We sell electronic toys through chain stores and online, and want a gesture-controlled humanoid toy robot for next season. It will be packed with an infrared remote and a charging lead that we already stock.

1. Volume is 200,000 a year. Ex-works cost: at most 8 US dollars with battery, without remote, lead and box.
2. It must seem to walk, with swinging legs. It must also travel smoothly at 0.15 m/s or more, turn on the spot and stay upright, indoors on hard floors.
3. It obeys a hand moved before its chest, and our remote (940 nm, 38 kHz). It has lit eyes and sound.
4. Head, arms and fingers take a pose and keep it. An outstretched arm holds a 10 g trinket.
5. Standing with its arms down, it fits a space 290 mm high, 180 mm wide and 100 mm deep.
6. Mass ready to play: 350 g.
7. A charge lasts 1.5 hours of play, moving a third of the time. Recharging takes at most 3 hours from 5 V, through our lead's 3.5 x 1.35 mm barrel plug. Our transport approval covers one 3.7 V lithium cell.
8. It survives 15 N on a hand or foot at the end of any joint's travel, 15 N sideways on a sole, 0.45 N m on the head, 110 N down on the crown, and a 90 N pull on any limb or trim. EN 71-1 applies.
9. The body stays white. The accent colour changes from order to order, among five.
10. Our repair desk can change the battery with hand tools.
11. The maker is a general toy firm with its own tool room and assembly lines. It buys from the usual regional suppliers of plastic, rubber, sheet, wire, cast, turned and formed metal parts, electronics, printing and painting.

**Design reasoning**

**Walking without lifting a foot**

The brief wants a walk, a smooth glide, a turn and no falls. A robot that really steps must carry its weight over one foot before it lifts the other. My feet stand 59 mm apart, so that is a sideways shift of up to 29.5 mm from the middle at every step, and it needs a third drive. One central motor with cams is cheaper, but it can't turn the robot both ways. I choose feet that never leave the floor. Each has a driven wheel at the heel, a free wheel at the toe, and its own motor. Both motors together make it glide. Short alternate pulses slide one foot past the other, so the legs swing. A longer opposite drive runs the hips to their stops and then turns the whole robot.

The motors sit in the feet, where their 17 g each keeps the weight low. A 130-size motor is 25 mm long and lies across a foot 50 mm wide, so plain spur gears do. A worm would save stages, but a child who pushes the toy along would work against a locked gear. Four stages, 8:28, 10:26, 10:24 and 10:23, give 50.2 to 1. At 9,000 rpm the 20 mm tyre turns at 179 rpm, which is 0.19 m/s.

The wheel gets 0.6 mN m x 50.2 x 0.66 = 20 mN m, or 2 N at the tread. A 400 g robot puts roughly 1 N on each driven tyre, so the tyre slips before the motor runs out of torque. The driver limits each motor to 0.2 V / 0.39 ohm = 0.51 A, so a held wheel heats its motor with 0.51² x 3.5 = 0.9 W. At that current the axle gets 0.87 mN m x 50.2 x 0.66 = 29 mN m, so the last gear sees 29 / 5.75 = 5 N on its teeth, little for moulded plastic. Acetal and nylon alternate, so every mesh pairs unlike plastics. One acetal plate sets all the centre distances.

**Keeping the torso upright on four loose pivots**

With a hip and an ankle pivot in each leg, nothing stops the torso from tipping. A steel link in each leg, on pins 16 mm ahead of hip and ankle, makes a parallelogram of pelvis, leg, link and foot, so the torso stays upright over flat feet. It is 1.2 mm sheet. Plastic of that thickness would buckle at about an eightieth of the load. The hips stand right over the ankles, so both legs stay equally long through the ±10° stride.

The parallelograms alone would still let the body drift forward over both feet. A rocker under the hips, with a ball in a slot of each thigh, sends one leg forward as far as the other goes back. Its hard case is 15 N on one foot with the other leg held: 15 x 107 / 9.5 = 169 N on a ball. That bends the rocker's arm to about 79 MPa, beyond ABS or plain acetal, so it is glass-filled nylon. Both balls push the same way, so the rocker's 3 mm pin takes 338 N, 4.9 mm below the hip block's ribs: up to 338 x 4.9 / 2.65 = 625 MPa. Soft steel would stay bent, so pin and boss must be thickened before release.

The hip shaft's worst case is 15 N sideways on a sole: 15 x 141 = 2,115 N mm. In a 5 mm shaft that is 172 MPa. A 4 mm one would see 337 MPa, too near the yield of soft headed steel. The shaft bears over 9.1 mm of an acetal bush, with an edge pressure of 6 x 2,115 / (5 x 9.1²) = 31 MPa. A retaining washer holds the leg on; a 90 N pull puts 11 MPa in the 3.2 mm neck. A 3 mm rod in a slot of the thigh ends the stride. At 1.6 N m and 16.3 mm radius it takes 98 N close to its root, or 14 MPa in shear.

A greased rubber ring in each hip damps the body's sway. Its squeeze is only 0.2 mm, because above some 30 mN m (an estimate) the toe wheels would skid and the robot would yaw instead of striding.

The knee stays bent. A spring under the thigh's tongue gives 11 N at 11.5 mm, or 0.13 N m, and holds it on its stop; by hand it straightens 10°. With 110 N on the crown, each knee carries at most 55 N x 8.5 mm = 0.47 N m on that stop, less than the 0.85 N m that 15 N at the foot brings.

**Poses held by rubber**

Motors in the arms would add cost and mass, and neither the 8 dollars nor the 350 g has room for them, so a child poses head, arms and fingers. Ratchets hold well, but only in steps. Rubber rings hold anywhere and take up moulding scatter. The arm rings have a 1.5 mm cord, squeezed by about 0.3 mm. The arm reaches 112 mm from shoulder to fingertip, so a 10 g trinket needs 11 mN m there, and the arm itself, near 29 g, about 16. I expect 40 to 60 mN m from the shoulder's rings, to be tested.

**Power, senses and leads**

A 600 mAh pouch cell charges at 300 mA. At rated load each motor draws 0.35 A. Moving a third of the time, with 60 mA for logic, the mean is about 0.3 A without sound, or 2 hours. The charger sits on a board low in the back with the barrel socket and slide switch. The main board lies behind the chest. It carries two infrared emitters, one on each side of the receiver, in light-tight tubes, so that they don't dazzle it from inside.

A twin lead runs down each leg to its motor. Slots in thigh, shin and gearbox grip it, with slack at the pivots. The eye lead passes through the 9 mm bore of the neck, which turns only ±30°.

**What 200,000 a year does to the shapes**

Blow-moulded limbs would be cheap, but they can't carry posts, ribs and bearings inside. So torso, head and most limb sections are pairs of injection-moulded ABS shells, 1.5 to 1.8 mm thick, parted so that the bosses lie along the mould's pull. Trim, shoulder pads and palms are separate pieces, coloured right through, so a new accent touches no white tool. Only the chest plate is sprayed.

The robot has six gear shafts, 1.2 million a year, besides its other pins. Headed wire with rolled knurls wastes almost nothing, where turning cuts each piece singly. The links are stamped. Motors, rings, dowel pins, washers, cell, speaker and switches are bought.

**Order of assembly**

Gearboxes are closed and tested first. Each leg is built up in its outer halves and closed from the inner side, where the screws don't show. Both legs go on the hip block. Speaker, cell and power board go into the torso's rear half, then legs and arms. The leads are plugged in and the chest closes with six screws. The head closes last, round the neck. A battery change therefore means four head screws, then six in the back.

**Against the brief**

- Cost: not costed; quotes must be added up against the 8 dollars before release. Two motors only, hand-posed arms, headed pins and moulded gears serve it.
- Walk, turn and staying upright: to be tested. Speed: 0.19 m/s calculated at 3.7 V, to be tested as the cell runs down. Moves are timed, without encoders, so it won't run perfectly straight.
- Gestures, remote, eyes and sound: provided, but the model doesn't yet name a receiver for 940 nm and 38 kHz, which has to be chosen; range to be tested.
- Poses and trinket: to be tested.
- Size: met, at 260 of 290 mm high, about 156 of 180 wide and 86 of 100 deep.
- Mass: missed. I estimate 400 g, and keep the shell walls for the abuse loads. My question to the buyer, to be answered before release: may it weigh 400 g? If not, 50 g must come out, mostly from those walls, and every abuse load has to be worked out again.
- Play time: about 2 hours calculated without sound, for which 1.5 hours would leave 0.1 A; to be tested. Charging, through a 3.5 x 1.35 mm socket: 2 hours plus the final taper, to be tested. One 3.7 V cell: met.
- Abuse loads and EN 71-1: to be tested, with a thicker rocker pin. One thin margin is at the notches for the hip block in the rear pelvis, an estimated 36 MPa at 90 N where ABS yields at 42, even with a shelf under the block; the wall there must grow if the pull whitens it. ABS needs 169 / (3 x 42) = 1.3 mm² to bear a rocker's ball, so the balls will also dent their slots; shoes must spread that load.
- Accent colours: met, for any of the five: all 19 accent mouldings are separate.
- Battery change: still open. A screwdriver gives access, though the head must come apart first and the cell has to be peeled off its foam tape. Prising can bend or pierce the pouch and set it alight, so a stretch-release strip, drawn out from under the cell, must replace the tape before release; its hold on the cell in a drop has to be tested. The model still has the foam tape.
- Hip damping: this is my own compromise. The light squeeze will vary with moulding scatter, and a tighter ring would spoil the stride.

design.py (build123d, millimetres) builds the pieces and their assembly, and ends with product, the parts list, where each made piece names the folder of its shop programs. Its other words: bodies: what moves as one, the first standing still; joins: how the copies of a body hold; joints: a tree, each at 0 in the pose drawn; flexible: thin and springy; stops: copies that meet at the end of a range; loops: pins that close a linkage; couples: gears, screws, belts and cables; followers: pushed along until they touch; rolls: how it runs on the floor; springs: their two ends; cables: drawn only; order: each copy with the way it comes from, and how far; show: about six seconds of the product at work; set: formed after fitting; along: threaded on before the wire is fixed; yearly: how many are made in a year; spec: the ratings, loads, sizes and flows of such a product; drives: what moves each axis; tools: tool points with their payload. Part 1 of 4:

FILE: design.py
"""Gesture-sensing toy robot: x is its left, y its back, z up. Limbs are drawn for the left side."""

import math
from bisect import bisect
from collections import namedtuple
from functools import cache
from itertools import accumulate

from build123d import *


# ---------------------------------------------------------------- mouldings and screws
WALL = 1.8  # shell wall
DRAFT = 0.75  # bosses, ribs and pockets
PLAY = 0.3  # running fits between mouldings, on the diameter
RING_CORD, RING_SQUEEZE, GROOVE_W = 1.5, 0.3, 1.9  # rubber rings that hold each pose by friction
SCREW_D, SCREW_HEAD_D, SCREW_HEAD_H = 2.3, 4.4, 1.9  # pan-head screws for plastics
LONG_SCREW, SHORT_SCREW = 8, 6
PILOT_D, PILOT_DEEP, PIN_DRAFT, CLEAR_D = 1.85, 19, 0.6, 2.5  # a longer core pin would bend
LEAD_IN, KNURL_PRESS = 0.4, 0.05  # chamfer of bores; a knurled pin's bore is this much under size
POST_D, SPIGOT_D, SPIGOT_H = 4.8, 3.8, 0.8  # the post's spigot locates the other half
WELL_D, WELL_BOSS_D, SEAT = 4.9, 7.2, 2.3  # a screw's head bears this far from the seam
PEG_D, PEG_PLAY, PEG_H = 2, 0.1, 3  # pegs of trims, set in solvent cement
TRIM_GAP = 0.15  # under a trim
REACH = 32  # further from a seam than any shell goes


# A form is a half body over its seam. axes: along, across, and away from the seam.
# Rows: place along, from and to across, height, then length and depth of the facet at each of the two corners.
# lean: of the flanks, degrees; crown: slope of the top; soft: 0.25 is fully round, less leaves facets.
class Form(namedtuple("Form", "axes lean crown soft rows")):
    def __hash__(self):
        return hash(tuple(self.rows))


def even_rows(*rows):
    """Rows of a form that is the same on both sides: place, half width, height, facet length and depth."""
    return [(s, -w, w, h, a, b, a, b) for s, w, h, a, b in rows]


def both_ways(*points):
    """An outline from its right half, listed from the top down."""
    return [*points, *[(-p[0], *p[1:]) for p in reversed(points) if p[0]]]


def flipped(points):
    return [(-p[0], *p[1:]) for p in points]


def pairs(*places):
    return [(s * u, v) for u, v in places for s in (1, -1)]


def box(u0, u1, v0, v1, r=None):
    return [(u, v, r) if r else (u, v) for u, v in ((u0, v0), (u1, v0), (u1, v1), (u0, v1))]


def bar(a, b, width):
    """The outline of a straight strip from a to b."""
    n = Vector(a[1] - b[1], b[0] - a[0]).normalized() * (width / 2)
    return [(p[0] + s * n.X, p[1] + s * n.Y) for p, s in ((a, 1), (a, -1), (b, -1), (b, 1))]


def polar(centre, radius, degrees):
    return centre[0] + radius * math.cos(math.radians(degrees)), centre[1] + radius * math.sin(math.radians(degrees))


def tan(degrees):
    return math.tan(math.radians(degrees))


# ---------------------------------------------------------------- speaker, charging socket and slide switch
SPEAKER_D = 28  # outside diameter
SPEAKER_H = 5  # depth over all
SPEAKER_RIM = 2  # width of the gasket on the rim
SPEAKER_RIM_H = 0.6  # gasket thickness
SPEAKER_TRAY = 2.6  # basket depth, rim to floor
SPEAKER_FLOOR = 22  # diameter of the basket's floor
SPEAKER_CUP = 13.5  # magnet cup diameter
SPEAKER_VENT = 2.2  # vents in the floor
SOCKET_PIN = 1.3  # centre pin
SOCKET_MOUTH = 3.9  # opening for the plug
SOCKET_WIDE = 6.4  # body width
SOCKET_HIGH = 6.5  # height of the front block
SOCKET_BLOCK = 2.5  # length of the front block
SOCKET_LEN = 11.5  # body length
SOCKET_FRONT = 10.8  # from the origin to the front face
SOCKET_AXIS = 3.6  # the plug's axis above the board
SOCKET_DEEP = 8.5  # depth that the plug enters
SOCKET_SLEEVE = 5  # from the origin forward to the sleeve's terminal
SOCKET_SIDE = [3.3, 2.5]  # the switch's terminal: sideways, forward
SOCKET_TAB = [1.6, 0.3, 3]  # terminals: width, thickness, length below the board
SLIDE_L = 8.6  # body length along the travel
SLIDE_W = 4.4  # body width
SLIDE_H = 4.5  # body height, along the lever
SLIDE_TURN = 90  # 0: lever up from the board, 90: lever level with the board
SLIDE_MID = 2.2  # height of the body's middle above the board
SLIDE_LEVER = 4  # how far the lever stands out
SLIDE_LEVER_X = 2  # lever size along the travel
SLIDE_LEVER_Y = 1.5  # lever size across
SLIDE_TRAVEL = 2  # travel from one position to the next
SLIDE_WAYS = 2  # positions
SLIDE_PINS = [[-2, 0], [0, 0], [2, 0]]  # pins' places on the board, x and y
SLIDE_PEGS = [-4.1, 4.1]  # x of the frame's solder legs, if it has them
SLIDE_PIN = 0.6  # pin width

# ---------------------------------------------------------------- torso: places are (x, z); side -1 is the front, 1 the rear
CHEST_WIDTH = [(156, 24.4), (161, 25), (168, 29.2), (174, 32.4), (181, 34.2), (187.5, 34.5), (198, 31.4), (207.5, 28.4), (211.3, 26), (213.2, 21.5)]
CHEST = {
    -1: Form("zxy", 7, 10, 0.2, even_rows(*[(*r, h, a, b)
                                            for r, h, a, b in zip(CHEST_WIDTH, (20, 20.6, 23.4, 25.2, 26, 26, 24.2, 18.8, 14, 10),
                                                (9, 9, 8.5, 8, 8, 8, 8, 8, 8, 7), (9, 9, 8, 7, 7, 7, 6.5, 5.5, 4.5, 3.5))])),
    1: Form("zxy", 7, 8, 0.2, even_rows(*[(*r, h, 8, b)
                                          for r, h, b in zip(CHEST_WIDTH, (18.6, 19, 20, 21, 21.5, 21.5, 20.6, 17.4, 14, 10),
                                              (8, 8, 7, 7, 7, 7, 6.5, 5.5, 4.5, 3.5))])),
}
BELT = {side: Form("zxy", 5, 12, 0.22, even_rows((152, 26.8, h + 0.3, 9, 9), (158, 26, h, 9, 9))) for side, h in ((-1, 21.3), (1, 20))}
PELVIS = {
    -1: Form("zxy", 1.5, 8, 0.15, even_rows((125.2, 10.5, 11, 3, 3), (127.5, 14.6, 17.2, 4.5, 4.5), (131, 17, 19.6, 6, 6), (140, 17, 21.4, 5, 5),
                                            (150, 17, 22.2, 3.5, 3.5), (162.5, 17, 20.4, 7, 5))),
    1: Form("zxy", 1.5, 8, 0.15, even_rows((125.2, 10.5, 9, 3, 3), (127.5, 14.6, 14, 4.5, 4.5), (131, 17, 17.5, 5, 5), (140, 17, 20.5, 4, 4),
                                           (150, 17, 21.4, 4, 4), (162.5, 17, 19.6, 6, 4))),
}
PACK_Y = 27
PACK = Form("zxy", 3, 0, 0.14, even_rows((152.6, 18.6, 24.4, 3, 3), (155.5, 20.6, PACK_Y, 3, 3), (175, 23, PACK_Y, 3.5, 3.5), (205, 22.6, PACK_Y, 3.5, 3.5),
                                         (210, 20.6, 25.4, 3.5, 3.5), (212.6, 18, 21, 3, 3)))
FIN = [(16.2, 202.4), (18.6, 201.8), (20.5, 209.5), (18.1, 210.1)]
FIN_Y = 35
SHIELD = both_ways((0, 179.6), (4, 178.8), (6.6, 177), (8.6, 176.8), (13.6, 167.4), (7.4, 161.2), (4.2, 161.2), (4, 157))
BUCKLE = both_ways((10, 157.8), (15, 149.2), (11.4, 134.4), (9, 131.6))
BUCKLE_HEX = both_ways((3.2, 149.6), (5, 152.6), (7.9, 152.6), (11, 148.6), (7.4, 144.6))
BUCKLE_CLASP = both_ways((3.4, 155), (4.6, 152.9), (3, 150.1))
BUCKLE_FLAP = both_ways((7.3, 144), (7.1, 138.3), (4.8, 135.4))
BELT_HEM = both_ways((16, 153), (16, 148.9))  # the step under the belt
CROTCH = both_ways((8.6, 132.6), (8.2, 127.8), (3.6, 126.6))
POWER_BEZEL = 1.2  # depth of the bevel round the hexagonal key
PLATE_OUTLINE = both_ways((15.6, 213.6), (22, 206.6), (28.1, 187.6, 10), (26.2, 172.6), (14.4, 167.4), (9.1, 177.5), (6.9, 177.7), (4.2, 179.5), (0, 180.3))
PLATE_EDGE = both_ways((12, 222), (21.9, 206.5), (27.7, 187.6), (26, 172.8), (14.4, 167.6), (9.2, 177.6), (6.9, 177.8), (4.2, 179.6), (0, 180.4))  # its bevel
PLATE_T, PLATE_Y, PLATE_BEVEL, WING_H = 1.9, -14.2, 1.7, 0.9
YOKE = [(17.4, 211), (18.8, 215.4, 1), (21.4, 215.4, 1), (26, 210)]  # a ridge each side of the neck
COLLAR = both_ways((19.2, 214), (11.1, 207.4))
WING = [(11.8, 198), (20.8, 206.6), (26.8, 188), (12.4, 175.9, 0.6), (16.9, 188.6)]
LOWER_WING = [(13, 175.2), (26.6, 185.4), (25, 173.8), (15, 169.2), (12.2, 174.2)]
STAKES, STAKE_HEAD_D, STAKE_HEAD_H = pairs((9.5, 202), (19, 177.5)), 3.6, 0.9
RIB_ACCENT = {-1: [(14.6, 166.6), (27, 171.7), (36, 174), (36, 160), (22, 160.4), (12.4, 162.2)], 1: [(23.6, 171.6), (36, 174), (36, 160), (22.4, 160.4)]}  # parted at the seam
RIB_PEGS = {-1: [(16.6, 164.4), (23, 167)], 1: [(25.6, 169.6)]}
ACCENT_T = 1.25
TORSO_SCREWS = pairs((14.5, 208.4), (26.6, 179), (10.5, 149))
SENSOR_Z, SENSOR_PITCH, EMITTER_D, RECEIVER_D = 187.4, 10, 6.3, 7.9
SENSORS = [(-SENSOR_PITCH, EMITTER_D), (0, RECEIVER_D), (SENSOR_PITCH, EMITTER_D)]
SENSOR_FACE, SENSOR_SEAT, FLANGE_T = -28.4, -23.4, 1
SQUARE_KEY, POWER_KEY = (0, 197.3), (0, 169.6)
KEYS = {
    "square": (SQUARE_KEY, both_ways((3.3, 3, 0.6), (2.9, -3, 0.6)), -27.4, -20.9),  # place, outline, face, seat behind the shell
    "power": (POWER_KEY, [(*polar((0, 0), 4.6, 60 * k), 0.6) for k in range(6)], -26.4, -20.9),
}
KEY_TRAVEL, KEY_PLAY = 0.25, 0.4
BOARD_T, MAIN_Y = 1.2, -14.6  # the main board's front face
MAIN_OUTLINE = both_ways((11, 204.6), (19.2, 201), (19.2, 170), (14, 161))
MAIN_SCREWS = pairs((15, 196.5), (12.5, 170.5))
MAIN_PLUGS = {"right motor": (-8, 163.6), "supply": (0, 163.4), "left motor": (8, 163.6), "speaker": (-5, 202.2), "eyes": (4.4, 202.2)}  # JST PH, the supply XH
POWER_PLUGS, PLUG_H, WIRE_D = {"cell": (10, 4.2), "supply": (-10, 4.2)}, 7, 1  # JST XH at (x, y)
TACT_W, TACT_H, TACT_BODY_H, TACT_BUTTON_D = 6, 5, 3.5, 3.5
SPEAKER, SPEAKER_Y, FOAM_D, FOAM_T = (0, 184.5), 24.2, 13, 2
FOAM_Y = SPEAKER_Y - SPEAKER_H - 0.7 * FOAM_T  # the pad is squeezed by 30 %
CELL, CELL_L, CELL_W, CELL_T = (0, 183), 41.5, 30, 5  # size 503040
TRAY_Y, TRAY_T, TRAY_SCREWS, TAPE_T = 13.5, 1.5, [*pairs((8.6, 202)), (0, 163.8)], 0.5
POWER_Z, POWER_W, POWER_Y = 157.4, 33, (0.3, 24.6)  # the power board's underside, width and ends
POWER_TOP = POWER_Z + BOARD_T
SOCKET_AT, SLIDE_AT, CHARGE_LAMP = (7.6, POWER_Y[1] - SOCKET_FRONT), (-7.8, POWER_Y[1] - SLIDE_H / 2), (0.4, POWER_Y[1] - 2.4)  # (x, y)

# ---------------------------------------------------------------- head
NECK_D, NECK_BORE, NECK_FLANGE_D, NECK_Z, NECK_RANGE = 13.6, 9, 17, (216.1, 218.1), 30
NECK_LUG_W, NECK_LUG_R, NECK_RING, NECK_RING_Z = 5, 11, 11.5, 214.7
HEAD_WIDTH = [(213.8, 11.6), (217, 14.8), (224, 18.6), (231, 20.5), (238, 21.1), (245, 20), (251, 16.6), (255.5, 12), (258.3, 5.4)]
HEAD_DEPTH = {-1: (21.6, 24.4, 24.6, 24.6, 24.4, 22.8, 18.8, 13.2, 5.6), 1: (15.5, 19, 23, 25, 25.4, 24.2, 20.6, 15, 6.4)}
HEAD = {side: Form("zxy", 6, 17, 0.25, even_rows(*[(z, w, h, 0.37 * w, 0.38 * h) for (z, w), h in zip(HEAD_WIDTH, HEAD_DEPTH[side])])) for side in (-1, 1)}
HEAD_SCREWS = pairs((10.2, 249), (10.6, 222))
VISOR = both_ways((0, 240), (7, 243.5), (14.6, 244.3, 0.8), (13.2, 230.2, 1.5), (7, 227, 12), (0, 225.6, 12))
VISOR_FLANGE = both_ways((0, 241.4), (7, 244.9), (12, 245.4, 1), (12.6, 240), (12, 228, 1.5), (6.5, 225.6), (4, 224.6))
VISOR_SINK, VISOR_BACK = 0.5, 3.2
BROW, BROW_PEGS = both_ways((4.4, 245.9), (5.4, 244.4), (0, 241.6)), [(0, 244.1)]
FACE = both_ways((4.9, 247.1), (6.9, 245.4), (15.6, 245.9), (16.4, 234), (15.2, 224.4), (11.8, 223.2), (8.9, 220.9), (7.7, 216.8), (6.8, 214.8))  # visor's rim, cheeks and chin
FACE_H = 0.5
CREST = {-1: both_ways((7.6, 262), (7.2, 255.6), (5.2, 250.5, 1)), 1: both_ways((7.6, 262), (7.2, 255.6), (6, 246), (4.6, 233, 1))}  # in two halves, one on each shell
CREST_T, CREST_PEGS = 1.7, {-1: pairs((2.8, 252.6)), 1: [(0, 250), (0, 238)]}
CREST_RIM_W, CREST_RIM_T = 1.1, 1.1
EAR, EAR_D, EAR_X, EAR_TIP, EAR_STEM_D, EAR_NECK_D = (0, 232.6), 20.4, 17.6, 25.8, 8, 5.6  # EAR is (y, z)
EAR_TICKS = 12
EYE_Z, EYE_X, EYE_PITCH, EYE_DOT_D = 234.7, 5.6, 3.5, 1.6
EYE_DOTS = [(s * EYE_X + i * EYE_PITCH, EYE_Z + j * EYE_PITCH) for s in (1, -1) for i in (-1, 0, 1) for j in (-1, 0, 1) if i or j]
EYE_BOARD_Y, GUIDE_Y = -12, (-16, -14.8)
EYE_SCREWS = [(0, 248.6), (0, 221.6)]
MASK = both_ways((0, 242), (7, 244.8), (17, 244.8), (17, 229), (7, 226.2), (0, 225.2))
MASK_LEGS = pairs((5, 241), (5, 228.4))
EYE_OUTLINE = both_ways((4, 252), (4, 245), (12, 242), (12, 227.5), (4.6, 225), (4, 218.6))

# ---------------------------------------------------------------- arms: each link about its own axis, hanging straight
SHOULDER, SHOULDER_TILT = (30.5, 0, 201.5), 17  # where the swing axis leaves the flank
LIFT_X, ELBOW_DROP, WRIST_DROP, KNUCKLE = 13.4, 35.6, 36.6, (4.8, -21.8)
ARM_AXES = ["swing", "lift", "twist", "elbow", "wrist", "fingers"]
ARM_RANGE = dict(zip(ARM_AXES, [(-30, 150), (-3, 75), None, (0, 95), None, (5, 50)]))  # twist and wrist turn all round
ARM_POSE = {"left": dict(zip(ARM_AXES, (2, -3, -2, 34, 11, 50))), "right": dict(zip(ARM_AXES, (-28, 4, 1, 72, -5, 50)))}
STUB_D, STUB_BORE, STUB_HEX, STUB_FLANGE_D, STUB_LUG_R = 10.2, 5.4, 14.4, 12.6, 9.3
STUB_KEY, STUB_WALL, STUB_RIB, STUB_END = (1.9, 3.8), -2.9, (-9, -6.4), -9.8  # along the axis: hexagon, the torso's wall and rib, inner end
SWING_RING, LIFT_RING, ARM_RING, ELBOW_RING, FINGER_RING = 8, 6, 10, 4.5, 2  # bores of the friction rings
FINGER_CORD, FINGER_RING_Y = 1, 9.15
STOP_RIB = 1.5  # half thickness of the block that ends the arm's swing
PAD = Form("zxy", 1.5, 9, 0.17, [(-16.2, 0.4, 6, 9.5, 2, 2.5, 2.4, 3), (-14, 0.4, 13.4, 12.2, 2, 2.4, 5.4, 3.1), (-10, 0.4, 20.4, 13.8, 2, 2.2, 8, 4),
                                 (-3.5, 0.4, 25, 14.6, 2, 2, 9, 4.8),
                                 (3.6, 0.4, 24.8, 14.4, 2, 2, 8.5, 4.6), (9, 0.4, 22.2, 12.9, 2, 2.2, 7, 4), (12, 0.4, 18.2, 10.4, 2.4, 2.6, 6, 3.6),
                                 (13.2, 1.4, 14.2, 7.2, 2.6, 2.6, 4.5, 3)])
PAD_FACET = [(1.4, 10.2), (19.8, 8), (21.8, 1.6), (21, -2.2), (15, -7), (1.4, -8.6)]
PAD_RIDGE = [(0.9, 11), (0.9, 12.4), (12.2, 15.2, 2), (16.4, 12), (16.4, 11)]
PAD_SLOT = 6.6
ARM_NECK = 7.6
UPPER_ARM = Form("zyx", 2, 0, 0.16, even_rows((-22.8, 8.2, 9, 3.4, 3.4), (-20.8, 7.8, 8.7, 3.4, 3.4), (-17.4, 6.3, ARM_NECK, 2.4, 2.4),
                                              (-10, 6.2, ARM_NECK, 2.2, 2.2), (-5.5, 6.2, ARM_NECK, 2.2, 2.2), (0, 6.2, 9.3, 2.2, 2.2), (3, 6.2, 8.8, 2.2, 2.2),
                                              (6, 6.1, 7.1, 2.2, 2.2), (8.2, 5.6, 4.5, 2.2, 1.8), (9.2, 4.8, 2.4, 2, 1)))
UPPER_ARM_SCREWS = [(0, -12)]
JOURNAL_D, JOURNAL_BORE, JOURNAL_FLANGE_D, JOURNAL_FLANGE_T = ARM_RING + 0.05, 5, 15, 2  # twist and wrist
JOURNAL_FILLET, JOURNAL_RIB_Y = 0.5, 4.6  # the flange's rim runs on four ribs, so the ring only brakes
CUFF_TOP = 12.6
TWIST_RING_Z, WRIST_RING_Z = CUFF_TOP - ELBOW_DROP - WALL / 2, 0.2 + WALL / 2
CUFF = Form("zyx", 3, 0, 0.14, even_rows((4.4, 8.2, 10.4, 2.4, 2), (6.8, 9.8, 11.2, 3, 2.4), (10.2, 10, 11.2, 3, 2.4), (CUFF_TOP, 8.5, 9.6, 3, 2.4)))
ELBOW_D, ELBOW_TONGUE, ELBOW_CHEEK = 15.8, 4.5, (4.8, 10.8)
ELBOW_NOSE = 20  # degrees: the elbow's post ends in a cone, which opens the ring and seats in the other half
CUFF_PEGS = pairs((5.4, 3))
FOREARM = Form("zyx", 4, 3, 0.13, [(0.2 - WRIST_DROP, -9.8, 9.6, 9.4, 3, 2.4, 4.4, 3.6), (-30, -10, 11, 10.6, 3.4, 2.8, 5.4, 4.4),
                                   (-21, -10.4, 12.4, 12.4, 4, 3.4, 6, 5), (-13.8, -10.8, 12.6, 12.5, 4, 3.4, 6, 5),
                                   (-10.8, -9.2, 11.6, 11.2, 3, 2.6, 4.6, 3.6)])
FOREARM_SCREWS = [(0, -28)]
HEEL_Z = FOREARM.rows[-1][0] + 0.1
ELBOW_HEEL = [(2.6, -6.6), (6.6, HEEL_Z), (10.6, HEEL_Z), (7.4, 0), (6.6, -3.4)]  # stops the straight forearm
FOREARM_NECK = [(-3.8, 0), (-3.8, -12), (9.6, -12), (9.6, -7, 3), (6.4, 0)]  # from the cheek's disc to the forearm
FOREARM_CHEVRONS = [[(-4.6, z), (1, z - 3.6), (6.6, z), (6.6, z - 2.4), (1, z - 6), (-4.6, z - 2.4)] for z in (-15, -20.2, -25.4)]
HAND_X = -10.2  # the open side of the hand's back
HAND = Form("zyx", 1.2, 5, 0.15, even_rows((-30, 11.5, 22, 1.6, 1.6), (-22, 11.5, 22.2, 1.6, 1.6), (-15.5, 11.6, 22.8, 2.6, 2.4), (-8, 11.4, 22.2, 3.4, 3),
                                           (-2.6, 10.8, 20.4, 3.6, 3.4), (-0.3, 9.4, 18.4, 3.4, 3.4)))
HAND_WALL, HAND_END, KNUCKLE_D = 1.6, KNUCKLE[1] - 1.1, 8.8
PALM_LINE = [(HAND_X, -6.6), (-4, -8.6), (0.6, -13.2), (0.6, -19.7)]  # (x, z)
PALM_T, PALM_SCREW, PALM_SEAT = 1.5, (0, -13.2), 1.4
HAND_PLATE = [(-8.6, -2.8), (-8.6, -16.6), (-5.6, -20.4), (5.6, -20.4), (8.6, -16.6), (8.6, -2.8)]  # (y, z)
HAND_VENTS = [box(y - 0.7, y + 0.7, -16.6, -8, 0.6) for y in (-5.5, 0, 5.5)]
PALM_PAD, THUMB_CREASES = box(3.6, 9, -14.6, -9.4, 2.4), (-9.6, -13)  # (y, z); z
THUMB, THUMB_Y = [(-10.6, -3), (-13, -7, 2), (-13.6, -16.4, 2), (-9.8, -16.4, 1.5), (-7.6, -12.6), (-0.3, -12.6), (-4.5, -8)], (-10, -6.4)
FINGER_X = -3  # the open side of the finger block
FINGERS = Form("zyx", 1.5, 0, 0.14, even_rows((-17.8, 8.7, 3.6, 1.6, 1.2), (-15, 9.2, 5.6, 1.6, 1.6), (-10.2, 9.3, 8, 1.6, 1.6), (-4, 9.3, 8.5, 1.6, 1.6),
                                              (0, 9.3, 7.8, 1.6, 1.6), (2.6, 9.3, 7, 1.6, 1.6), (4, 9.3, 5.5, 1.6, 1.6)))
FINGER_RIDGE = 6.6
FINGER_GROOVES = [*[box(y - 0.35, y + 0.35, -20, -4.4) for y in (-4.5, 0, 4.5)], box(-7.4, 7.4, -10.7, -10)]  # between the fingers, and across their joints
LINING_T, LINING_PEGS, KNUCKLE_PIN_D, KNUCKLE_PIN_L, KNUCKLE_HOLE_D = 1.4, pairs((4.2, -8.6)), 2, 23.4, 1.97

# ---------------------------------------------------------------- legs: places are (y, z), x counts from the link's seam
THIGH_X, SHIN_X = 27, 29.5  # the seams, from the middle
KNEE, ANKLE = (0, 90), (8.5, 34)
HIP = (ANKLE[0], 141)  # right over the ankle: both legs stay equally long in a stride, and the knee never gets straight
STRIDE, KNEE_RANGE = 10, 10  # degrees each way; degrees of straightening
PIVOT_PLAY, PIN_PLAY = 0.15, 0.1  # on the diameter: the posts of knee and ankle; steel pins
LINK_OFFSET = (-16, -3)  # the parallel link's pins, from hip and ankle: the body's weight lies between leg and link and loads both
LINK_TOP, LINK_FOOT = ((y + LINK_OFFSET[0], z + LINK_OFFSET[1]) for y, z in (HIP, ANKLE))
LINK_T, LINK_EYE_D, LINK_PIN_D, LINK_X, LINK_FLOAT = 1.2, 6.8, 3, 24.5, 0.25
LINK_CRANK, LINK_CRANK_Z = (9.7, 15.7), 89  # y of its two edges where it passes behind the knee's post
LINK_ROD_L, LINK_ROD_POINT, LINK_PIN_L, LINK_BOSS_D, LINK_BOSS_X = 56, 2.5, 40, 5.2, 15
LINK_GUIDE_Z = {"thigh": 124, "shin": 43}  # ribs that keep the link in its plane
HIP_SHAFT_D, HIP_COLLAR_D, HIP_COLLAR_T, HIP_STUB, HIP_GRIP, HIP_BOSS_D = 5, 7, 1.3, 6, 2.9, 8.6
HIP_CLIP_D, HIP_CLIP_OD, HIP_CLIP_T, HIP_CLIP_GAP = 3.2, 7, 0.6, 2.7  # retaining washer DIN 6799, size 3.2
HIP_END_D, HIP_TIP_X = 4, 3.3  # the shaft's inner end, which carries that washer
HIP_BUSH, HIP_CHEEK, HIP_BUSH_D, HIP_BORE_D = (5.6, 17.6), (12.2, 14.6), 8, 5.35  # the hip block: x from and to
HIP_SEAT_D, ROD_SEAT_D = 10, 5.8  # its seats in the pelvis
HIP_FRAME_Z = HIP[1] - HIP_SEAT_D / 2 + 0.4  # the underside of its frame
SHELF_Y, SHELF_T, SHELF_PLAY, GUSSET_X = 13, 1.2, 0.05, 10  # the pelvis's shelf under that frame, on two gussets behind the rocker
HIP_SEAT_RELIEF = 0.7  # under each hip seat: the shelf bears, not the strip of flank over the rocker's way
HIP_RING_SQUEEZE = 0.2  # light, and the ring runs in silicone grease: the hip must swing before the toe wheels skid
HIP_CONE, HIP_CONE_RISE = 20, 0.25  # the ring's lead-ins on the shaft and in the eye (ISO 3601-2): degrees, and rise a side
HIP_CONE_L = HIP_CONE_RISE / tan(HIP_CONE)
HIP_CLIP_X = HIP_BUSH[0] - 0.1 - HIP_CLIP_T
ROCKER_DROP, ROCKER_ARM, ROCKER_BALL_D, ROCKER_HUB_D, ROCKER_T = 9.5, 19.5, 4.6, 9, 3.6
ROCKER_PIN_D, ROCKER_PIN_L, ROCKER_HEAD_D, ROCKER_HEAD_H = 3, 12, 5, 1.1
ROCKER_Z = HIP[1] - ROCKER_DROP
ROCKER_PIN_Z = ROCKER_Z - ROCKER_T / 2 - 0.1
LEAD_AT, LEAD_WINDOW = (0.6, 142.4), (5, 6.4)  # the motor lead crosses the hip here; its JST PH plug passes the window
LEAD_CLIPS = {"thigh": (2, -5), "shin": (2, 5)}  # (x, y) of the slots in the guide ribs that grip the lead

THIGH_SIDE = [(93, -22.8, 12.5), (105, -23, 13.8), (119.5, -21.4, 15.2), (127.5, -19.5, 16.6), (135, -16.6, 17), (142, -13.2, 16.6), (147.3, -8.6, 14.4),
              (149.8, -2.5, 9)]
THIGH = {
    1: Form("zyx", 4, 3, 0.1, [(*r, h, 3.5, 2.6, 4, 3) for r, h in zip(THIGH_SIDE, (15.2, 14.4, 12.6, 11.4, 10.1, 8.6, 6.8, 4.2))]),
    -1: Form("zyx", 4, 0, 0.1, [(*r, h, 3, 2.2, a, 0.6 * a)
                                for r, h, a in zip(THIGH_SIDE, (15.2, 15.2, 14.2, 9.3, 9.3, 9.3, 9.2, 8.4), (7, 8, 10, 4.5, 3.5, 3.5, 3.5, 3))]),
}
THIGH_SCOOP = [(-13.4, 126), (-13.6, 113.4), (-15.8, 109.6), (-22, 109.6), (-22, 126)]  # (x, z): the step on the inner face
THIGH_CHAMFER = 1.3  # on the front of its lower edge
TONGUE_Z = 82
TONGUE = [(-16.2, 96), (-16.2, TONGUE_Z, 2.5), (6.5, TONGUE_Z, 4), (6.5, 96)]
TONGUE_H = {1: 10.3, -1: 9.3}
THIGH_SCREWS = [(2.2, 134), (-9.3, 88.6)]
PANEL = [(-5.6, 146.6, 2), (8.5, 146.2, 4), (11.4, 139, 6), (9, 113, 12), (1, 101.2, 8), (-12.5, 101.2, 7), (-17.6, 111, 6)]
PANEL_TOP, PANEL_STEP, PANEL_BEVEL = box(-20, 15, 124, 149), 0.5, 1.2  # the upper part lies a step lower
PANEL_T, PANEL_PEGS = 2.2, [(2, 121), (-5, 109)]
PANEL_RIBS = [bar((-9 + 4 * k, 111.5 - 2.4 * k), (-2.5 + 3.6 * k, 122.5 - 4 * k), 1.6) for k in range(3)]
KNEE_D = 19
KNEE_SEAT, KNEE_RIB_Y = 93.15, -12.1  # a spring holds the thigh on ledges of the shin; it straightens until its tongue meets a rib
SPRING_D, SPRING_WIRE, SPRING_COILS, SPRING_FREE, SPRING_L = 5, 0.6, 8, 20, 14  # 11 N as fitted, or 130 N mm at the knee
SPRING_Y, SPRING_TOP, SPRING_SEAT = KNEE_RIB_Y + 0.6, TONGUE_Z + 1.2, SPRING_D / 2 + 0.15  # it stands on the shin's seam, under the tongue
KNEE_CHEEK = {1: (8.1, 13.6), -1: (12.1, 17.4)}  # from and to, off the shin's seam

SHIN_SIDE = [(31, -15.4, 30.6), (40, -16, 30.8), (50, -17.4, 28.4), (60, -18.3, 24.8), (68, -19.3, 21.4), (74, -20.4, 18.6), (83, -22.4, 14.6), (87.6, -19.4, 13)]
SHIN_FACETS = [(9, 6, 9, 7), (9, 6, 9, 7), (9, 5.6, 9, 6.6), (8.4, 4.6, 8.4, 5.4), (6.4, 3.2, 7, 4.4), (5.5, 3, 6, 4), (3.6, 2.4, 4.5, 3), (3, 2.4, 4, 3)]
SHIN = {  # the calf swells out below z = 68
    1: Form("zyx", 6, 0, 0.1, [(*r, h, *f) for r, h, f in zip(SHIN_SIDE, (19.3, 19.3, 19.2, 18.4, 15.2, 14.2, 13, 11.4), SHIN_FACETS)]),
    -1: Form("zyx", 6, 0, 0.1, [(*r, h, *f) for r, h, f in zip(SHIN_SIDE, (19.3, 19.3, 19.6, 19.6, 18, 17.6, 17.2, 15.4), SHIN_FACETS)]),
}
SHIN_SCREWS, SHIN_WALL = [(-10.4, 50.5)], 1.5
KNEE_CUP = [(8, 76), (15.6, 78), (19.4, 88, 8), (19.2, 97, 1), (14.2, 97), (13.6, 91), (8, 86)]
KNEE_CUP_H = {1: 7.6, -1: 11.6}
SHIN_HEM = [(-20, 20), (-20, 34.8), (-11.6, 34), (-11, 37, 2.5), (-3.8, 37, 2.5), (-3, 32.7), (1.5, 31.6), (35, 31.6), (35, 20)]  # inside the foot
ANKLE_EYE_D = 11.6

SOLE = 2.2
FOOT = Form("yzx", 2, 2, 0.2, [
    (-44.7, 10.6, 14, 4.4, 1.2, 1.2, 1.6, 1.6), (-44.3, 8.3, 17, 10.4, 3, 2.5, 4, 3.5), (-43, 5.4, 22.5, 16.5, 5, 4, 9, 6), (-39.6, 3.6, 28.4, 21.4, 7, 5.5, 13, 8.5),
    (-32.5, 2.6, 33, 24.2, 7, 5.5, 16, 10.5),
    (-25, SOLE, 36.4, 25, 6, 4.4, 18, 9.5), (-16, SOLE, 41, 25.2, 4.6, 3, 23, 7), (-5, SOLE, 40.4, 25.1, 3.4, 2.2, 20, 4.2),
    (10, SOLE, 37.5, 24.6, 3, 1.8, 19, 3.4),
    (24, SOLE, 37.5, 23.6, 2.4, 1.4, 14, 3.8), (32.5, SOLE, 36, 22.4, 2.4, 1.6, 14, 7.6), (37.6, 2.6, 29, 19, 3, 2.4, 10, 7), (40.6, 3.8, 22, 14, 3, 3, 6, 5)])
INSTEP = [(-29.5, 30), (-28, 35.4), (-22.6, 44.2, 1.5), (-20, 44.2), (-20, 30)]
INSTEP_ROOM = [(-27.4, 30), (-26, 34.8), (-22.8, 40), (-21.7, 40), (-21.7, 30)]
INSTEP_FRONT = both_ways((6.4, 46), (13, 30), (13, 26))  # (x, z): its sides slope
FOOT_MOUTH = both_ways((0, 32), (11.8, 31.4), (19.7, 22.4), (19.7, -8.4), (13, -17.4), (0, -18.4))  # (x, y): the shin swings in it
ANKLE_BASE_D, ANKLE_DISC_D, ANKLE_CHEEK = 28, 21, (19.7, 23.8)
FOOT_SCREWS = [(-37.4, 16.2), ANKLE]
HEEL_PEG = (35.4, 19.5)
BAND = [(-34, 38), (-31.4, 38), (-29.6, 28.6), (-25, 25), (-16, 24.8), (-7.6, 17.6), (29, 17.6), (34.5, 24.4), (43, 26), (43, 13.6), (33.5, 13), (30, 8.4),
        (-9.6, 8.4), (-17.5, 19.6), (-27.4, 21), (-32.6, 27)]

# ---------------------------------------------------------------- foot drive: only the treads stand out of the sole
WHEEL_D, WHEEL_W, TYRE_T, TOE_WHEEL_D = 20, 9, 1.8, 16
AXLE, TOE_AXLE = (23, WHEEL_D / 2), (-26.5, TOE_WHEEL_D / 2)
AXLE_D, AXLE_L, AXLE_COLLAR_D, TOE_AXLE_D, TOE_AXLE_L = 3, 30, 4, 2, 20
MODULE, SHIFT, BACKLASH = 0.5, 0.3, 0.1
STAGES = [(8, 28), (10, 26), (10, 24), (10, 23)]  # pinion and wheel teeth, from the motor on
RATIO = math.prod(wheel / pinion for pinion, wheel in STAGES)
SPANS = [MODULE * (pinion + wheel) / 2 for pinion, wheel in STAGES]
GEAR_W, GEAR_STEP, GEAR_HUB_D, GEAR_FLOAT = 2.2, 2.5, 2.9, 0.1
PLATE = (4.9, 7.5)  # the gearbox's plate, from and to
LID = (17.8, 19.6)
GEAR_X = [PLATE[1] + 0.3 + GEAR_STEP * k for k in (3, 2, 1, 0)]  # inner face of each stage
GEAR_PIN_D, GEAR_PIN_L, SHAFT_END = 1.5, 14, LID[1] - 0.1  # the shafts stand fast in the case, and the gears run on them
MOTOR_D, MOTOR_FLATS, MOTOR_L, MOTOR_CAP, MOTOR_BOSS_D, MOTOR_BOSS_H, MOTOR_TAB = 20.1, 15.1, 25, 5, 6.1, 1.6, 6.6  # size 130
MOTOR, MOTOR_SHAFT_D, MOTOR_SHAFT_L = (-3.5, 17), 2, 9
MOTOR_X = GEAR_X[0] + GEAR_W - MOTOR_SHAFT_L  # the pinion is pressed on flush
MOTOR_RPM, MOTOR_TORQUE, MOTOR_STALL, GEARING_EFFICIENCY = 9000, 0.0006, 0.0018, 0.66  # under load; N m
MOTOR_OHMS, SENSE_OHMS, SENSE_VOLTS, CELL_VOLTS = 3.5, 0.39, 0.2, 3.7  # the driver chops the current at SENSE_VOLTS / SENSE_OHMS
MOTOR_PEAK = MOTOR_STALL * (SENSE_VOLTS / SENSE_OHMS) / (CELL_VOLTS / MOTOR_OHMS)
CASE_WALL, CRADLE_L = 1.2, 12
CRADLE_HALF = MOTOR_FLATS / 2 + 0.1 + CASE_WALL
CASE_SCREWS, CASE_PEG_D, CASE_PEG_H = [(-16.6, 21), (12.5, 24.2)], 3.6, 0.9
GUTTER = (MOTOR[0] + CRADLE_HALF + 0.65, 21.4)  # beside the cradle: it grips the lead, and takes the pull off the motor's terminals


def meeting(a, ra, b, rb):
    """The upper place that is ra from a and rb from b."""
    span = math.dist(a, b)
    return polar(a, ra, math.degrees(math.atan2(b[1] - a[1], b[0] - a[0]) + math.acos((ra**2 + span**2 - rb**2) / (2 * ra * span))))


SHAFTS = [MOTOR, polar(MOTOR, SPANS[0], 0)]
SHAFTS += [polar(SHAFTS[1], SPANS[1], -18)]
SHAFTS += [meeting(SHAFTS[2], SPANS[2], AXLE, SPANS[3]), AXLE]
CASE = [(-12.7, 5.4, 6), (17, 4.6), (31.4, 4.6, 2), (31.4, 15, 6), (27.5, 26.6, 6), (-1.5, 28.8, 20), (-12, 27.1, 6), (-20.4, 23.6, 3), (-20.4, 17.6, 3),
        (-12.7, 15)]


# ---------------------------------------------------------------- shaping tools
def spot(axis, at, h):
    """The point at h along an axis, over a place given in the other two."""
    return Vector({"x": (h, *at), "y": (at[0], h, at[1]), "z": (*at, h)}[axis])


def rod(axis, at, start, end, d, draft=0):
    """A round bar of diameter d at its start, which narrows by its draft."""
    base, length = Plane(spot(axis, at, start), z_dir=spot(axis, (0, 0), end - start)), abs(end - start)
    return Solid.make_cone(d / 2, d / 2 - length * tan(draft), length, base) if draft else Solid.make_cylinder(d / 2, length, base)


def inset_corners(points, inset):
    """The corners of an outline, moved inward: one point for a sharp corner, the three of its arc for a round one."""
    flat = [Vector(*p[:2]) for p in points]
    turn = math.copysign(1, sum(a.cross(b).Z for a, b in zip(flat, flat[1:] + flat[:1])))
    corners = []
    for k, p in enumerate(flat):
        a, b = (p - flat[k - 1]).normalized(), (flat[(k + 1) % len(flat)] - p).normalized()
        bend = math.atan2(a.cross(b).Z, a.dot(b))
        inward = Vector(-(a + b).Y, (a + b).X).normalized() * turn
        p += inward * (inset / math.cos(bend / 2))
        if len(points[k]) == 2:
            corners.append([p])
            continue
        r = max(points[k][2] - inset * math.copysign(1, bend * turn), 0.2)
        leg = r * abs(math.tan(bend / 2))
        corners.append([p - a * leg, p + (b - a).normalized() * (r / math.cos(bend / 2) - r), p + b * leg])
    return corners


def contour(axis, points, h, inset=0):
    """A closed outline at height h; a third number in a point rounds that corner."""
    corners = [[spot(axis, (p.X, p.Y), h) for p in corner] for corner in inset_corners(points, inset)]
    edges = []
    for corner, following in zip(corners, corners[1:] + corners[:1]):
        if len(corner) == 3:
            edges.append(Edge.make_three_point_arc(*corner))
        edges.append(Edge.make_line(corner[-1], following[0]))
    return Wire(edges)


def prism(axis, points, start, end, draft=0, inset=0):
    """An outline drawn out from start to end, which narrows by its draft."""
    base = contour(axis, points, start, inset)
    if not draft:
        return Solid.extrude(Face(base), spot(axis, (0, 0), end - start))
    return Solid.make_loft([base, contour(axis, points, end, inset + abs(end - start) * tan(draft))], ruled=True)


def turned(side, at, points):
    """A body of revolution about a line along x; points are (x, radius)."""
    with BuildPart() as body:
        with BuildSketch(Plane.XZ):
            Polygon(*[(side * x, r) for x, r in points], align=None)
        revolve(axis=Axis.X)
    return body.part.moved(Pos(0, *at))


def arc_slot(axis, centre, radius, first, last, width, start, end):
    """The way that a peg sweeps between two angles; it widens by its draft."""
    middle, ends = (first + last) / 2, [polar(centre, radius, a) for a in (first, last)]

    def rim(h):
        r = width / 2 + abs(h - start) * tan(DRAFT)
        outer, inner = ([polar(centre, radius + s * r, a) for a in (first, middle, last)] for s in (1, -1))
        arcs = [outer, [outer[2], polar(ends[1], r, last + 90), inner[2]], inner[::-1], [inner[0], polar(ends[0], r, first - 90), outer[0]]]
        return Wire([Edge.make_three_point_arc(*(spot(axis, p, h) for p in arc)) for arc in arcs])

    return Solid.make_loft([rim(start), rim(end)], ruled=True)


def between(rows, s):
    """The row at s, on curves through the given rows that never overshoot them."""
    k = min(max(bisect([r[0] for r in rows], s) - 1, 0), len(rows) - 2)
    rate = lambda j, i: (rows[j + 1][i] - rows[j][i]) / (rows[j + 1][0] - rows[j][0])

    def slope(j, i):
        p, q = rate(max(j - 1, 0), i), rate(min(j, len(rows) - 2), i)
        return 2 * p * q / (p + q) if p * q > 0 else 0

    step = rows[k + 1][0] - rows[k][0]
    t = (s - rows[k][0]) / step
    return [(1 + 2 * t) * (1 - t) ** 2 * rows[k][i] + t * t * (3 - 2 * t) * rows[k + 1][i] + step * t * (1 - t) * ((1 - t) * slope(k, i) - t * slope(k + 1, i))
            for i in range(8)]


def inset_row(rows, s, inset):
    """The row of the surface that lies inset under the form's own."""
    first, last = rows[0][0], rows[-1][0]
    row = between(rows, min(max(s, first), last))
    if not inset:
        return row
    near = [(between(rows, t), math.copysign(math.sqrt(max(inset**2 - (t - s) ** 2, 0)), inset))
            for k in range(-20, 21) if first - 1e-6 <= (t := s + inset * k / 20) <= last + 1e-6]
    least, most = (min, max) if inset > 0 else (max, min)
    v0, v1, h = most(r[1] + d for r, d in near), least(r[2] - d for r, d in near), least(r[3] - d for r, d in near)
    moved = v0 - row[1], row[3] - h, row[2] - v1, row[3] - h
    return [s, v0, v1, h, *(max(facet - 0.6 * m, 0.3 * facet) for facet, m in zip(row[4:], moved))]


def section(form, row):
    """Corners of a section, from the seam over the top and back to the seam."""
    _, v0, v1, h, a0, b0, a1, b1 = row
    fit = min(1, 0.85 * (v1 - v0) / (a0 + a1))
    left, right = v0 + a0 * fit, v1 - a1 * fit
    run = 0.35 * (right - left)
    eave = h - min(run * tan(form.crown), 0.4 * h)
    low0, low1 = max(eave - b0, 0.2 * h), max(eave - b1, 0.2 * h)
    return [(v0, 0), (v0 + min(low0 * tan(form.lean), 0.7 * a0 * fit), low0), (left, eave), (left + run, h), (right - run, h), (right, eave),
            (v1 - min(low1 * tan(form.lean), 0.7 * a1 * fit), low1), (v1, 0)]

@cache
def hull(form, side, inset=0):
    """The half body of a form on one side of its seam; with an inset, the body that far under its skin. Its ends have draft."""
    rows = form.rows
    fine = [between(rows, rows[0][0] + (rows[-1][0] - rows[0][0]) * k / 200) for k in range(201)]
    run = [0, *accumulate(math.hypot(b[0] - a[0], max(abs(b[i] - a[i]) for i in (1, 2, 3))) for a, b in zip(fine, fine[1:]))]
    wires, count = [], min(4 * len(rows) - 5, 23)
    for k in range(count):
        length = run[-1] * k / (count - 1)
        j = min(bisect(run, length) - 1, 199)
        t = (j + (length - run[j]) / (run[j + 1] - run[j])) / 200
        s = rows[0][0] + inset + t * (rows[-1][0] - rows[0][0] - 2 * inset)
        corners = section(form, inset_row(rows, s, inset))
        poles = [corners[0], *[(a[0] + f * (b[0] - a[0]), a[1] + f * (b[1] - a[1])) for a, b in zip(corners, corners[1:])
                               for f in (form.soft, 1 - form.soft)][1:-1], corners[-1]]
        named = [dict(zip(form.axes, (s + h * tan(1.2) * (1 - 2 * t), v, side * h))) for v, h in poles]
        points = [Vector(p["x"], p["y"], p["z"]) for p in named]
        spans = len(points) - 2
        wires.append(Wire([Edge.make_bspline(points, [0, 0, *range(spans + 1), spans, spans], 2)]))
    skin = Shell.make_loft(wires).face()
    *rails, first, last = sorted(skin.edges(), key=lambda e: abs((e @ 0.5).dot(spot(form.axes[2], (0, 0), 1))))
    chords = [Edge.make_line(e @ 0, e @ 1) for e in (first, last)]
    solid = Solid(Shell([skin, Face(Wire([first, chords[0]])), Face(Wire([last, chords[1]])), Face(Wire([*rails, *chords]))]))
    return solid.fix()


def height(form, at, inset=0):
    """How far the skin stands from the seam over a place."""
    place = dict(zip(sorted(form.axes[:2]), at))
    along = min(max(place[form.axes[0]], form.rows[0][0]), form.rows[-1][0])
    corners, v = section(form, inset_row(form.rows, along, inset)), place[form.axes[1]]
    return next((a[1] + (b[1] - a[1]) * (v - a[0]) / (b[0] - a[0]) for a, b in zip(corners, corners[1:]) if a[0] <= v <= b[0]), 0)


def patch(form, side, points, rise, inset=0, start=0, draft=DRAFT):
    """The part of a form within an outline, standing proud of the skin by rise."""
    return hull(form, side, inset - rise) & prism(form.axes[2], points, side * start, side * REACH, draft, inset)


def bevel(form, side, points, foot, rise, run):
    """All within an outline, whose edge slopes inward by run from foot to rise over a form's skin."""
    axis, over = form.axes[2], 1.4  # the slope runs on past the top, to cut it cleanly
    corners = lambda inset: [corner for corner, in inset_corners([p[:2] for p in points], inset)]
    sides = lambda inset: zip(corners(inset), corners(inset)[1:] + corners(inset)[:1])
    steps = [math.ceil((b - a).length / 5) for a, b in sides(0)]
    places = lambda inset: [tuple(a + (b - a) * (k / n))[:2] for (a, b), n in zip(sides(inset), steps) for k in range(n)]
    on_skin = lambda inset, lift: [(p, max(height(form, p, -lift), 1 + lift)) for p in places(inset)]
    rings = [[(p, 0) for p in places(-0.4)], on_skin(0, foot), on_skin(over * run, foot + over * (rise - foot)), [(p, REACH) for p in places(over * run + 0.2)]]
    return Solid.make_loft([Wire.make_polygon([spot(axis, p, side * h) for p, h in ring]) for ring in rings], ruled=True)


def relief(form, side, points, rise, run, foot=-0.3):
    """A raised panel on a form, with bevelled edges."""
    return hull(form, side, -rise) & bevel(form, side, points, foot, rise, run)


def bore(axis, at, start, end, d, draft=0, lead=LEAD_IN):
    """A hole with a lead-in chamfer at its start."""
    return rod(axis, at, start, end, d, draft) + rod(axis, at, start, start + math.copysign(lead + 0.1, end - start), d + 2 * lead, 45)


def pilot(axis, side, at, floor, top=0):
    return rod(axis, at, side * top, side * min(floor, top + PILOT_DEEP), PILOT_D, PIN_DRAFT)


def posts(axis, side, places, top=0):
    """Screw posts, cored down to the wall, or as near as the pin reaches, so that they leave no sink mark on it."""
    return [rod(axis, p, side * top, side * REACH, POST_D, -PIN_DRAFT) - pilot(axis, side, p, REACH, top) for p in places]


def spigots(axis, side, places, d=SPIGOT_D, taper=8):
    return [rod(axis, p, 0, -side * SPIGOT_H, d, taper) - rod(axis, p, 0, -side * SPIGOT_H, PILOT_D, -8) for p in places]


def well_bosses(axis, side, places):
    return [rod(axis, p, 0, side * REACH, WELL_BOSS_D, -DRAFT) for p in places]


def wells(axis, side, places, d=SPIGOT_D, taper=0, deep=SPIGOT_H + 0.1):
    """For each screw: the well for its head, the hole for its shank and the recess for the spigot."""
    return [cut for p in places for cut in (rod(axis, p, side * SEAT, side * REACH, WELL_D, -DRAFT), rod(axis, p, 0, side * SEAT, CLEAR_D),
                                            rod(axis, p, 0, side * deep, d + 0.15, taper))]


def ring_eye(size, squeeze=RING_SQUEEZE):
    """The eye that squeezes a rubber ring of this bore."""
    return size + 2 * (RING_CORD - squeeze)


def groove(axis, at, h, size):
    """What is cut from a journal to seat a rubber ring."""
    ends = h - GROOVE_W / 2, h + GROOVE_W / 2
    return rod(axis, at, *ends, size + 3 * RING_CORD) - rod(axis, at, *ends, size + 0.05)


def peg_holes(form, side, places):
    return [rod(form.axes[2], p, side * (height(form, p) - 2 * PEG_H), side * REACH, PEG_D + PEG_PLAY) for p in places]


def trim(form, side, points, thick, pegs, start=0, draft=DRAFT):
    """A thin cover that lies on a form, with pegs that are cemented in its wall."""
    with BuildPart() as cover:
        add(prism(form.axes[2], points, side * start, side * REACH, draft))
        add(hull(form, side, -TRIM_GAP), mode=Mode.SUBTRACT)
        add([rod(form.axes[2], p, side * (height(form, p) - PEG_H), side * REACH, PEG_D) for p in pegs])
        add(hull(form, side, -thick), mode=Mode.INTERSECT)
    return cover.part


def right_hand(part):
    """The mirrored piece, for the robot's right side."""
    with BuildPart() as mirrored:
        add(part.mirror(Plane.YZ))
    return mirrored.part


# ---------------------------------------------------------------- torso
SHOULDER_PLACE = Pos(SHOULDER) * Rot(0, -SHOULDER_TILT, 0)


def at_shoulders(shape):
    """A shape drawn about the left shoulder's axis, at both shoulders."""
    return [shape.moved(SHOULDER_PLACE), shape.moved(SHOULDER_PLACE).mirror(Plane.YZ)]


def shifted(points, at):
    return [(p[0] + at[0], p[1] + at[1], *p[2:]) for p in points]


def torso_body(side, inset=0):
    with BuildPart() as body:
        add(hull(CHEST[side], side, inset))
        add(hull(PELVIS[side], side, inset))
        if inset < 1:
            add(hull(BELT[side], side, inset))
        else:
            add(hull(BELT[side]._replace(rows=[BELT[side].rows[0], (161, -22.5, 22.5, 18, 9, 9, 9, 9)]), side, inset))
        if side > 0:
            add(hull(PACK, side, inset))
        else:
            add(patch(PELVIS[side], side, BUCKLE, 1.5, inset, start=14, draft=4) if inset else relief(PELVIS[side], side, BUCKLE, 1.5, 1.3))
    return body.part


def torso_notches(side):
    """Seats and openings in the seam: neck, shoulders, hip block, rocker and motor leads."""
    seat = lambda at, r, drop=0: box(min(at[0], 0) - r, max(at[0], 0) + r, at[1] - r - drop, at[1] + r, r - 0.01)
    if side > 0:
        ways = [(seat(HIP, HIP_SEAT_D / 2 + 0.02, HIP_SEAT_RELIEF), 14),
                (box(-2, HIP[0] + 4.4, ROCKER_Z - ROCKER_T / 2 - 0.3, ROCKER_Z + ROCKER_T / 2 + 0.3, 0.8), 9)]
    else:
        ways = [(seat(LINK_TOP, ROD_SEAT_D / 2 + 0.02), 14), (box(-2, 2, LINK_TOP[1], LEAD_AT[1] + 2.4, 1), 14)]
    flank = [prism("x", outline, s * start, s * 18) for s in (1, -1) for outline, start in ways]
    return [rod("z", (0, 0), 210, 220, NECK_BORE), *at_shoulders(rod("x", (0, 0), STUB_WALL - 0.4, 1, ring_eye(SWING_RING))), *flank]


def neck_journal(side):
    with BuildPart() as neck:
        with BuildSketch(Plane.XZ):
            Polygon((0, 212), (NECK_D / 2, 212), (NECK_D / 2, NECK_Z[0]), (NECK_FLANGE_D / 2, NECK_Z[0] + 0.15), (NECK_FLANGE_D / 2, NECK_Z[1] - 0.1),
                    (0, NECK_Z[1] + 0.6), align=None)
        revolve(axis=Axis.Z)
        add(groove("z", (0, 0), NECK_RING_Z, NECK_RING), mode=Mode.SUBTRACT)
        split(bisect_by=Plane.XZ, keep=Keep.TOP if side < 0 else Keep.BOTTOM)
        if side > 0:
            lug = both_ways((NECK_LUG_W / 2, NECK_LUG_R), (NECK_LUG_W / 2 + 5 * tan(NECK_RANGE), NECK_LUG_R - 5))  # its flanks meet the head's ribs flat
            add(prism("z", lug, 210, 220) & prism("y", box(-7, 7, NECK_Z[0] + 0.25, NECK_Z[1] - 0.2), NECK_LUG_R, 5, -DRAFT))
    return neck.part


def yokes(side):
    return [prism("y", outline, 0, side * 8.6, 4) for outline in (YOKE, flipped(YOKE))]


def torso_ribs(side):
    """Bearing ribs of the shoulder stubs."""
    return [rib for outline in (box(*STUB_RIB, -7.6, 7.6), box(STUB_WALL, 3, -9.6, 9.6)) for rib in at_shoulders(prism("y", outline, 0, side * REACH, -DRAFT))]


def torso_bores():
    return at_shoulders(rod("x", (0, 0), STUB_RIB[0] - 0.4, STUB_RIB[1] + 0.4, ring_eye(SWING_RING)))


def chest_openings(start):
    keys = [prism("y", shifted(outline, at), start, -REACH, 0, -0.2) for at, outline, _, _ in KEYS.values()]
    return keys + [rod("y", (x, SENSOR_Z), start, -REACH, d + 0.15) for x, d in SENSORS]


def stake_seat(at):
    """How far from the seam the flat lies on which a stake's head is set."""
    return round(min(height(CHEST[-1], polar(at, STAKE_HEAD_D / 2 + 0.4, 45 * k), WALL) for k in range(8)) - 0.4, 1)


def make_torso_front():
    with BuildPart() as room:
        add(torso_body(-1, WALL))
        add(posts("y", -1, TORSO_SCREWS) + posts("y", -1, MAIN_SCREWS, -MAIN_Y) + torso_ribs(-1), mode=Mode.SUBTRACT)
        add([rod("y", (x, SENSOR_Z), SENSOR_SEAT, -REACH, d + 2.4) for x, d in SENSORS], mode=Mode.SUBTRACT)
        add([prism("y", shifted(outline, at), seat - KEY_PLAY, -REACH, -DRAFT, -1.3) for at, outline, _, seat in KEYS.values()], mode=Mode.SUBTRACT)
        add([prism("y", box(x - 1.6, x + 1.6, z + 1.4, z + 6), 0, -REACH, -DRAFT) for x, z in TORSO_SCREWS[:2]], mode=Mode.SUBTRACT)  # tie the top posts to the wall
        add([rod("y", p, -stake_seat(p), -REACH, STAKE_HEAD_D + 0.6, -DRAFT) for p in STAKES], mode=Mode.SUBTRACT)
        add([prism("y", shifted(outline, at), seat - KEY_PLAY, MAIN_Y - 1, -DRAFT, -1.2)
             for at, outline, _, seat in KEYS.values()] + [rod("y", (x, SENSOR_Z), SENSOR_SEAT, MAIN_Y - 1, d + 2.2, -DRAFT) for x, d in SENSORS])
        for x in (-10.4, 10.4):  # crossed ribs keep the power board in its rails against the charging plug
            add([prism("y", shifted(box(-w, w, -h, h), (x, POWER_Z + BOARD_T / 2)), 0, -REACH, -DRAFT) for w, h in ((0.6, 2.1), (2.1, 0.6))],
                mode=Mode.SUBTRACT)
    with BuildPart() as front:
        add(torso_body(-1))
        add([relief(CHEST[-1], -1, SHIELD, 1.5, 1.3), *yokes(-1)])
        add([patch(PELVIS[-1], -1, BELT_HEM, 0.5, draft=1), patch(PELVIS[-1], -1, CROTCH, 0.5, draft=1)])
        skin = hull(PELVIS[-1], -1, -2.5)
        add([skin & prism("y", outline, -21.4, -25.6, 14, -0.3) for outline in (BUCKLE_HEX, BUCKLE_CLASP, BUCKLE_FLAP)])
        add(room.part, mode=Mode.SUBTRACT)
        add([neck_journal(-1), *spigots("y", -1, TORSO_SCREWS)])
        add(torso_notches(-1) + torso_bores() + chest_openings(-18), mode=Mode.SUBTRACT)
        add(peg_holes(CHEST[-1], -1, STAKES + pairs(*RIB_PEGS[-1])), mode=Mode.SUBTRACT)
        floor = -height(CHEST[-1], polar(POWER_KEY, 4, -90), POWER_BEZEL - 1.5)
        add(prism("y", shifted(KEYS["power"][1], POWER_KEY), floor, floor - 5, -16, -0.15), mode=Mode.SUBTRACT)
    return front.part


def back_openings():
    """Speaker grille, charging socket, switch slot and charge lamp."""
    x, z = SLIDE_AT[0], POWER_TOP + SLIDE_MID
    grille = [prism("y", box(-w, w, SPEAKER[1] + z - 0.8, SPEAKER[1] + z + 0.8, 0.75), 24, REACH)
              for z, w in ((-9, 6), (-6, 9), (-3, 10.5), (0, 11), (3, 10.5), (6, 9), (9, 6))]
    return grille + [rod("y", (SOCKET_AT[0], POWER_TOP + SOCKET_AXIS), 23, REACH, 8.5), prism("y", box(x - 2.5, x + 2.5, z - 1.25, z + 1.25, 0.5), 23, REACH),
                     rod("y", (CHARGE_LAMP[0], POWER_TOP + 1), 23, REACH, 1.6)]


def hip_shelf():
    """A shelf from flank to flank, with a lead-in and two gussets: it carries the hip block when a leg is pulled or forced."""
    top, draft = HIP_FRAME_Z - SHELF_PLAY, (REACH - SHELF_Y) * tan(DRAFT)
    edge = [(SHELF_Y, top - SHELF_T), (SHELF_Y, top - LEAD_IN), (SHELF_Y + LEAD_IN, top)]
    shelf = prism("x", [*edge, (REACH, top + draft), (REACH, top - SHELF_T - draft)], -REACH, REACH)
    gusset = box(GUSSET_X - SHELF_T / 2, GUSSET_X + SHELF_T / 2, PELVIS[1].rows[0][0], top - SHELF_T / 2)
    return [shelf, *[prism("y", outline, SHELF_Y, REACH, -DRAFT) for outline in (gusset, flipped(gusset))]]


def make_torso_rear():
    with BuildPart() as room:
        add(torso_body(1, WALL))
        add(well_bosses("y", 1, TORSO_SCREWS) + posts("y", 1, TRAY_SCREWS, TRAY_Y + TRAY_T) + torso_ribs(1) + hip_shelf(), mode=Mode.SUBTRACT)
        add(at_shoulders(prism("y", box(STUB_RIB[1] - 0.5, STUB_WALL + 0.5, -STOP_RIB, STOP_RIB), STUB_FLANGE_D / 2 + 0.45, REACH, -DRAFT)), mode=Mode.SUBTRACT)
        add(rod("y", SPEAKER, SPEAKER_Y - 2, REACH, SPEAKER_D + 2.7, -DRAFT) - rod("y", SPEAKER, 0, SPEAKER_Y, SPEAKER_D + 0.3) - rod("y", SPEAKER, 0, REACH,
            SPEAKER_D - 3), mode=Mode.SUBTRACT)
        for s in (1, -1):
            edge = s * POWER_W / 2
            rail = prism("y", box(edge - s * 1.2, edge + s * 5.5, POWER_Z - 1.4, POWER_Z + BOARD_T + 1.4), 6, REACH, -DRAFT)
            add(rail - prism("y", box(edge - s * 3, edge + s * 0.2, POWER_Z - 0.1, POWER_Z + BOARD_T + 0.1), POWER_Y[1] + 0.1, 0, -PIN_DRAFT),
                mode=Mode.SUBTRACT)
    with BuildPart() as rear:
        add(torso_body(1))
        add([prism("y", fin, 12, FIN_Y, 1) for fin in (FIN, flipped(FIN))] + yokes(1))
        add(room.part, mode=Mode.SUBTRACT)
        add(neck_journal(1))
        add(torso_notches(1) + torso_bores() + back_openings(), mode=Mode.SUBTRACT)
        add(wells("y", 1, TORSO_SCREWS) + peg_holes(CHEST[1], 1, pairs(*RIB_PEGS[1])), mode=Mode.SUBTRACT)
    return rear.part
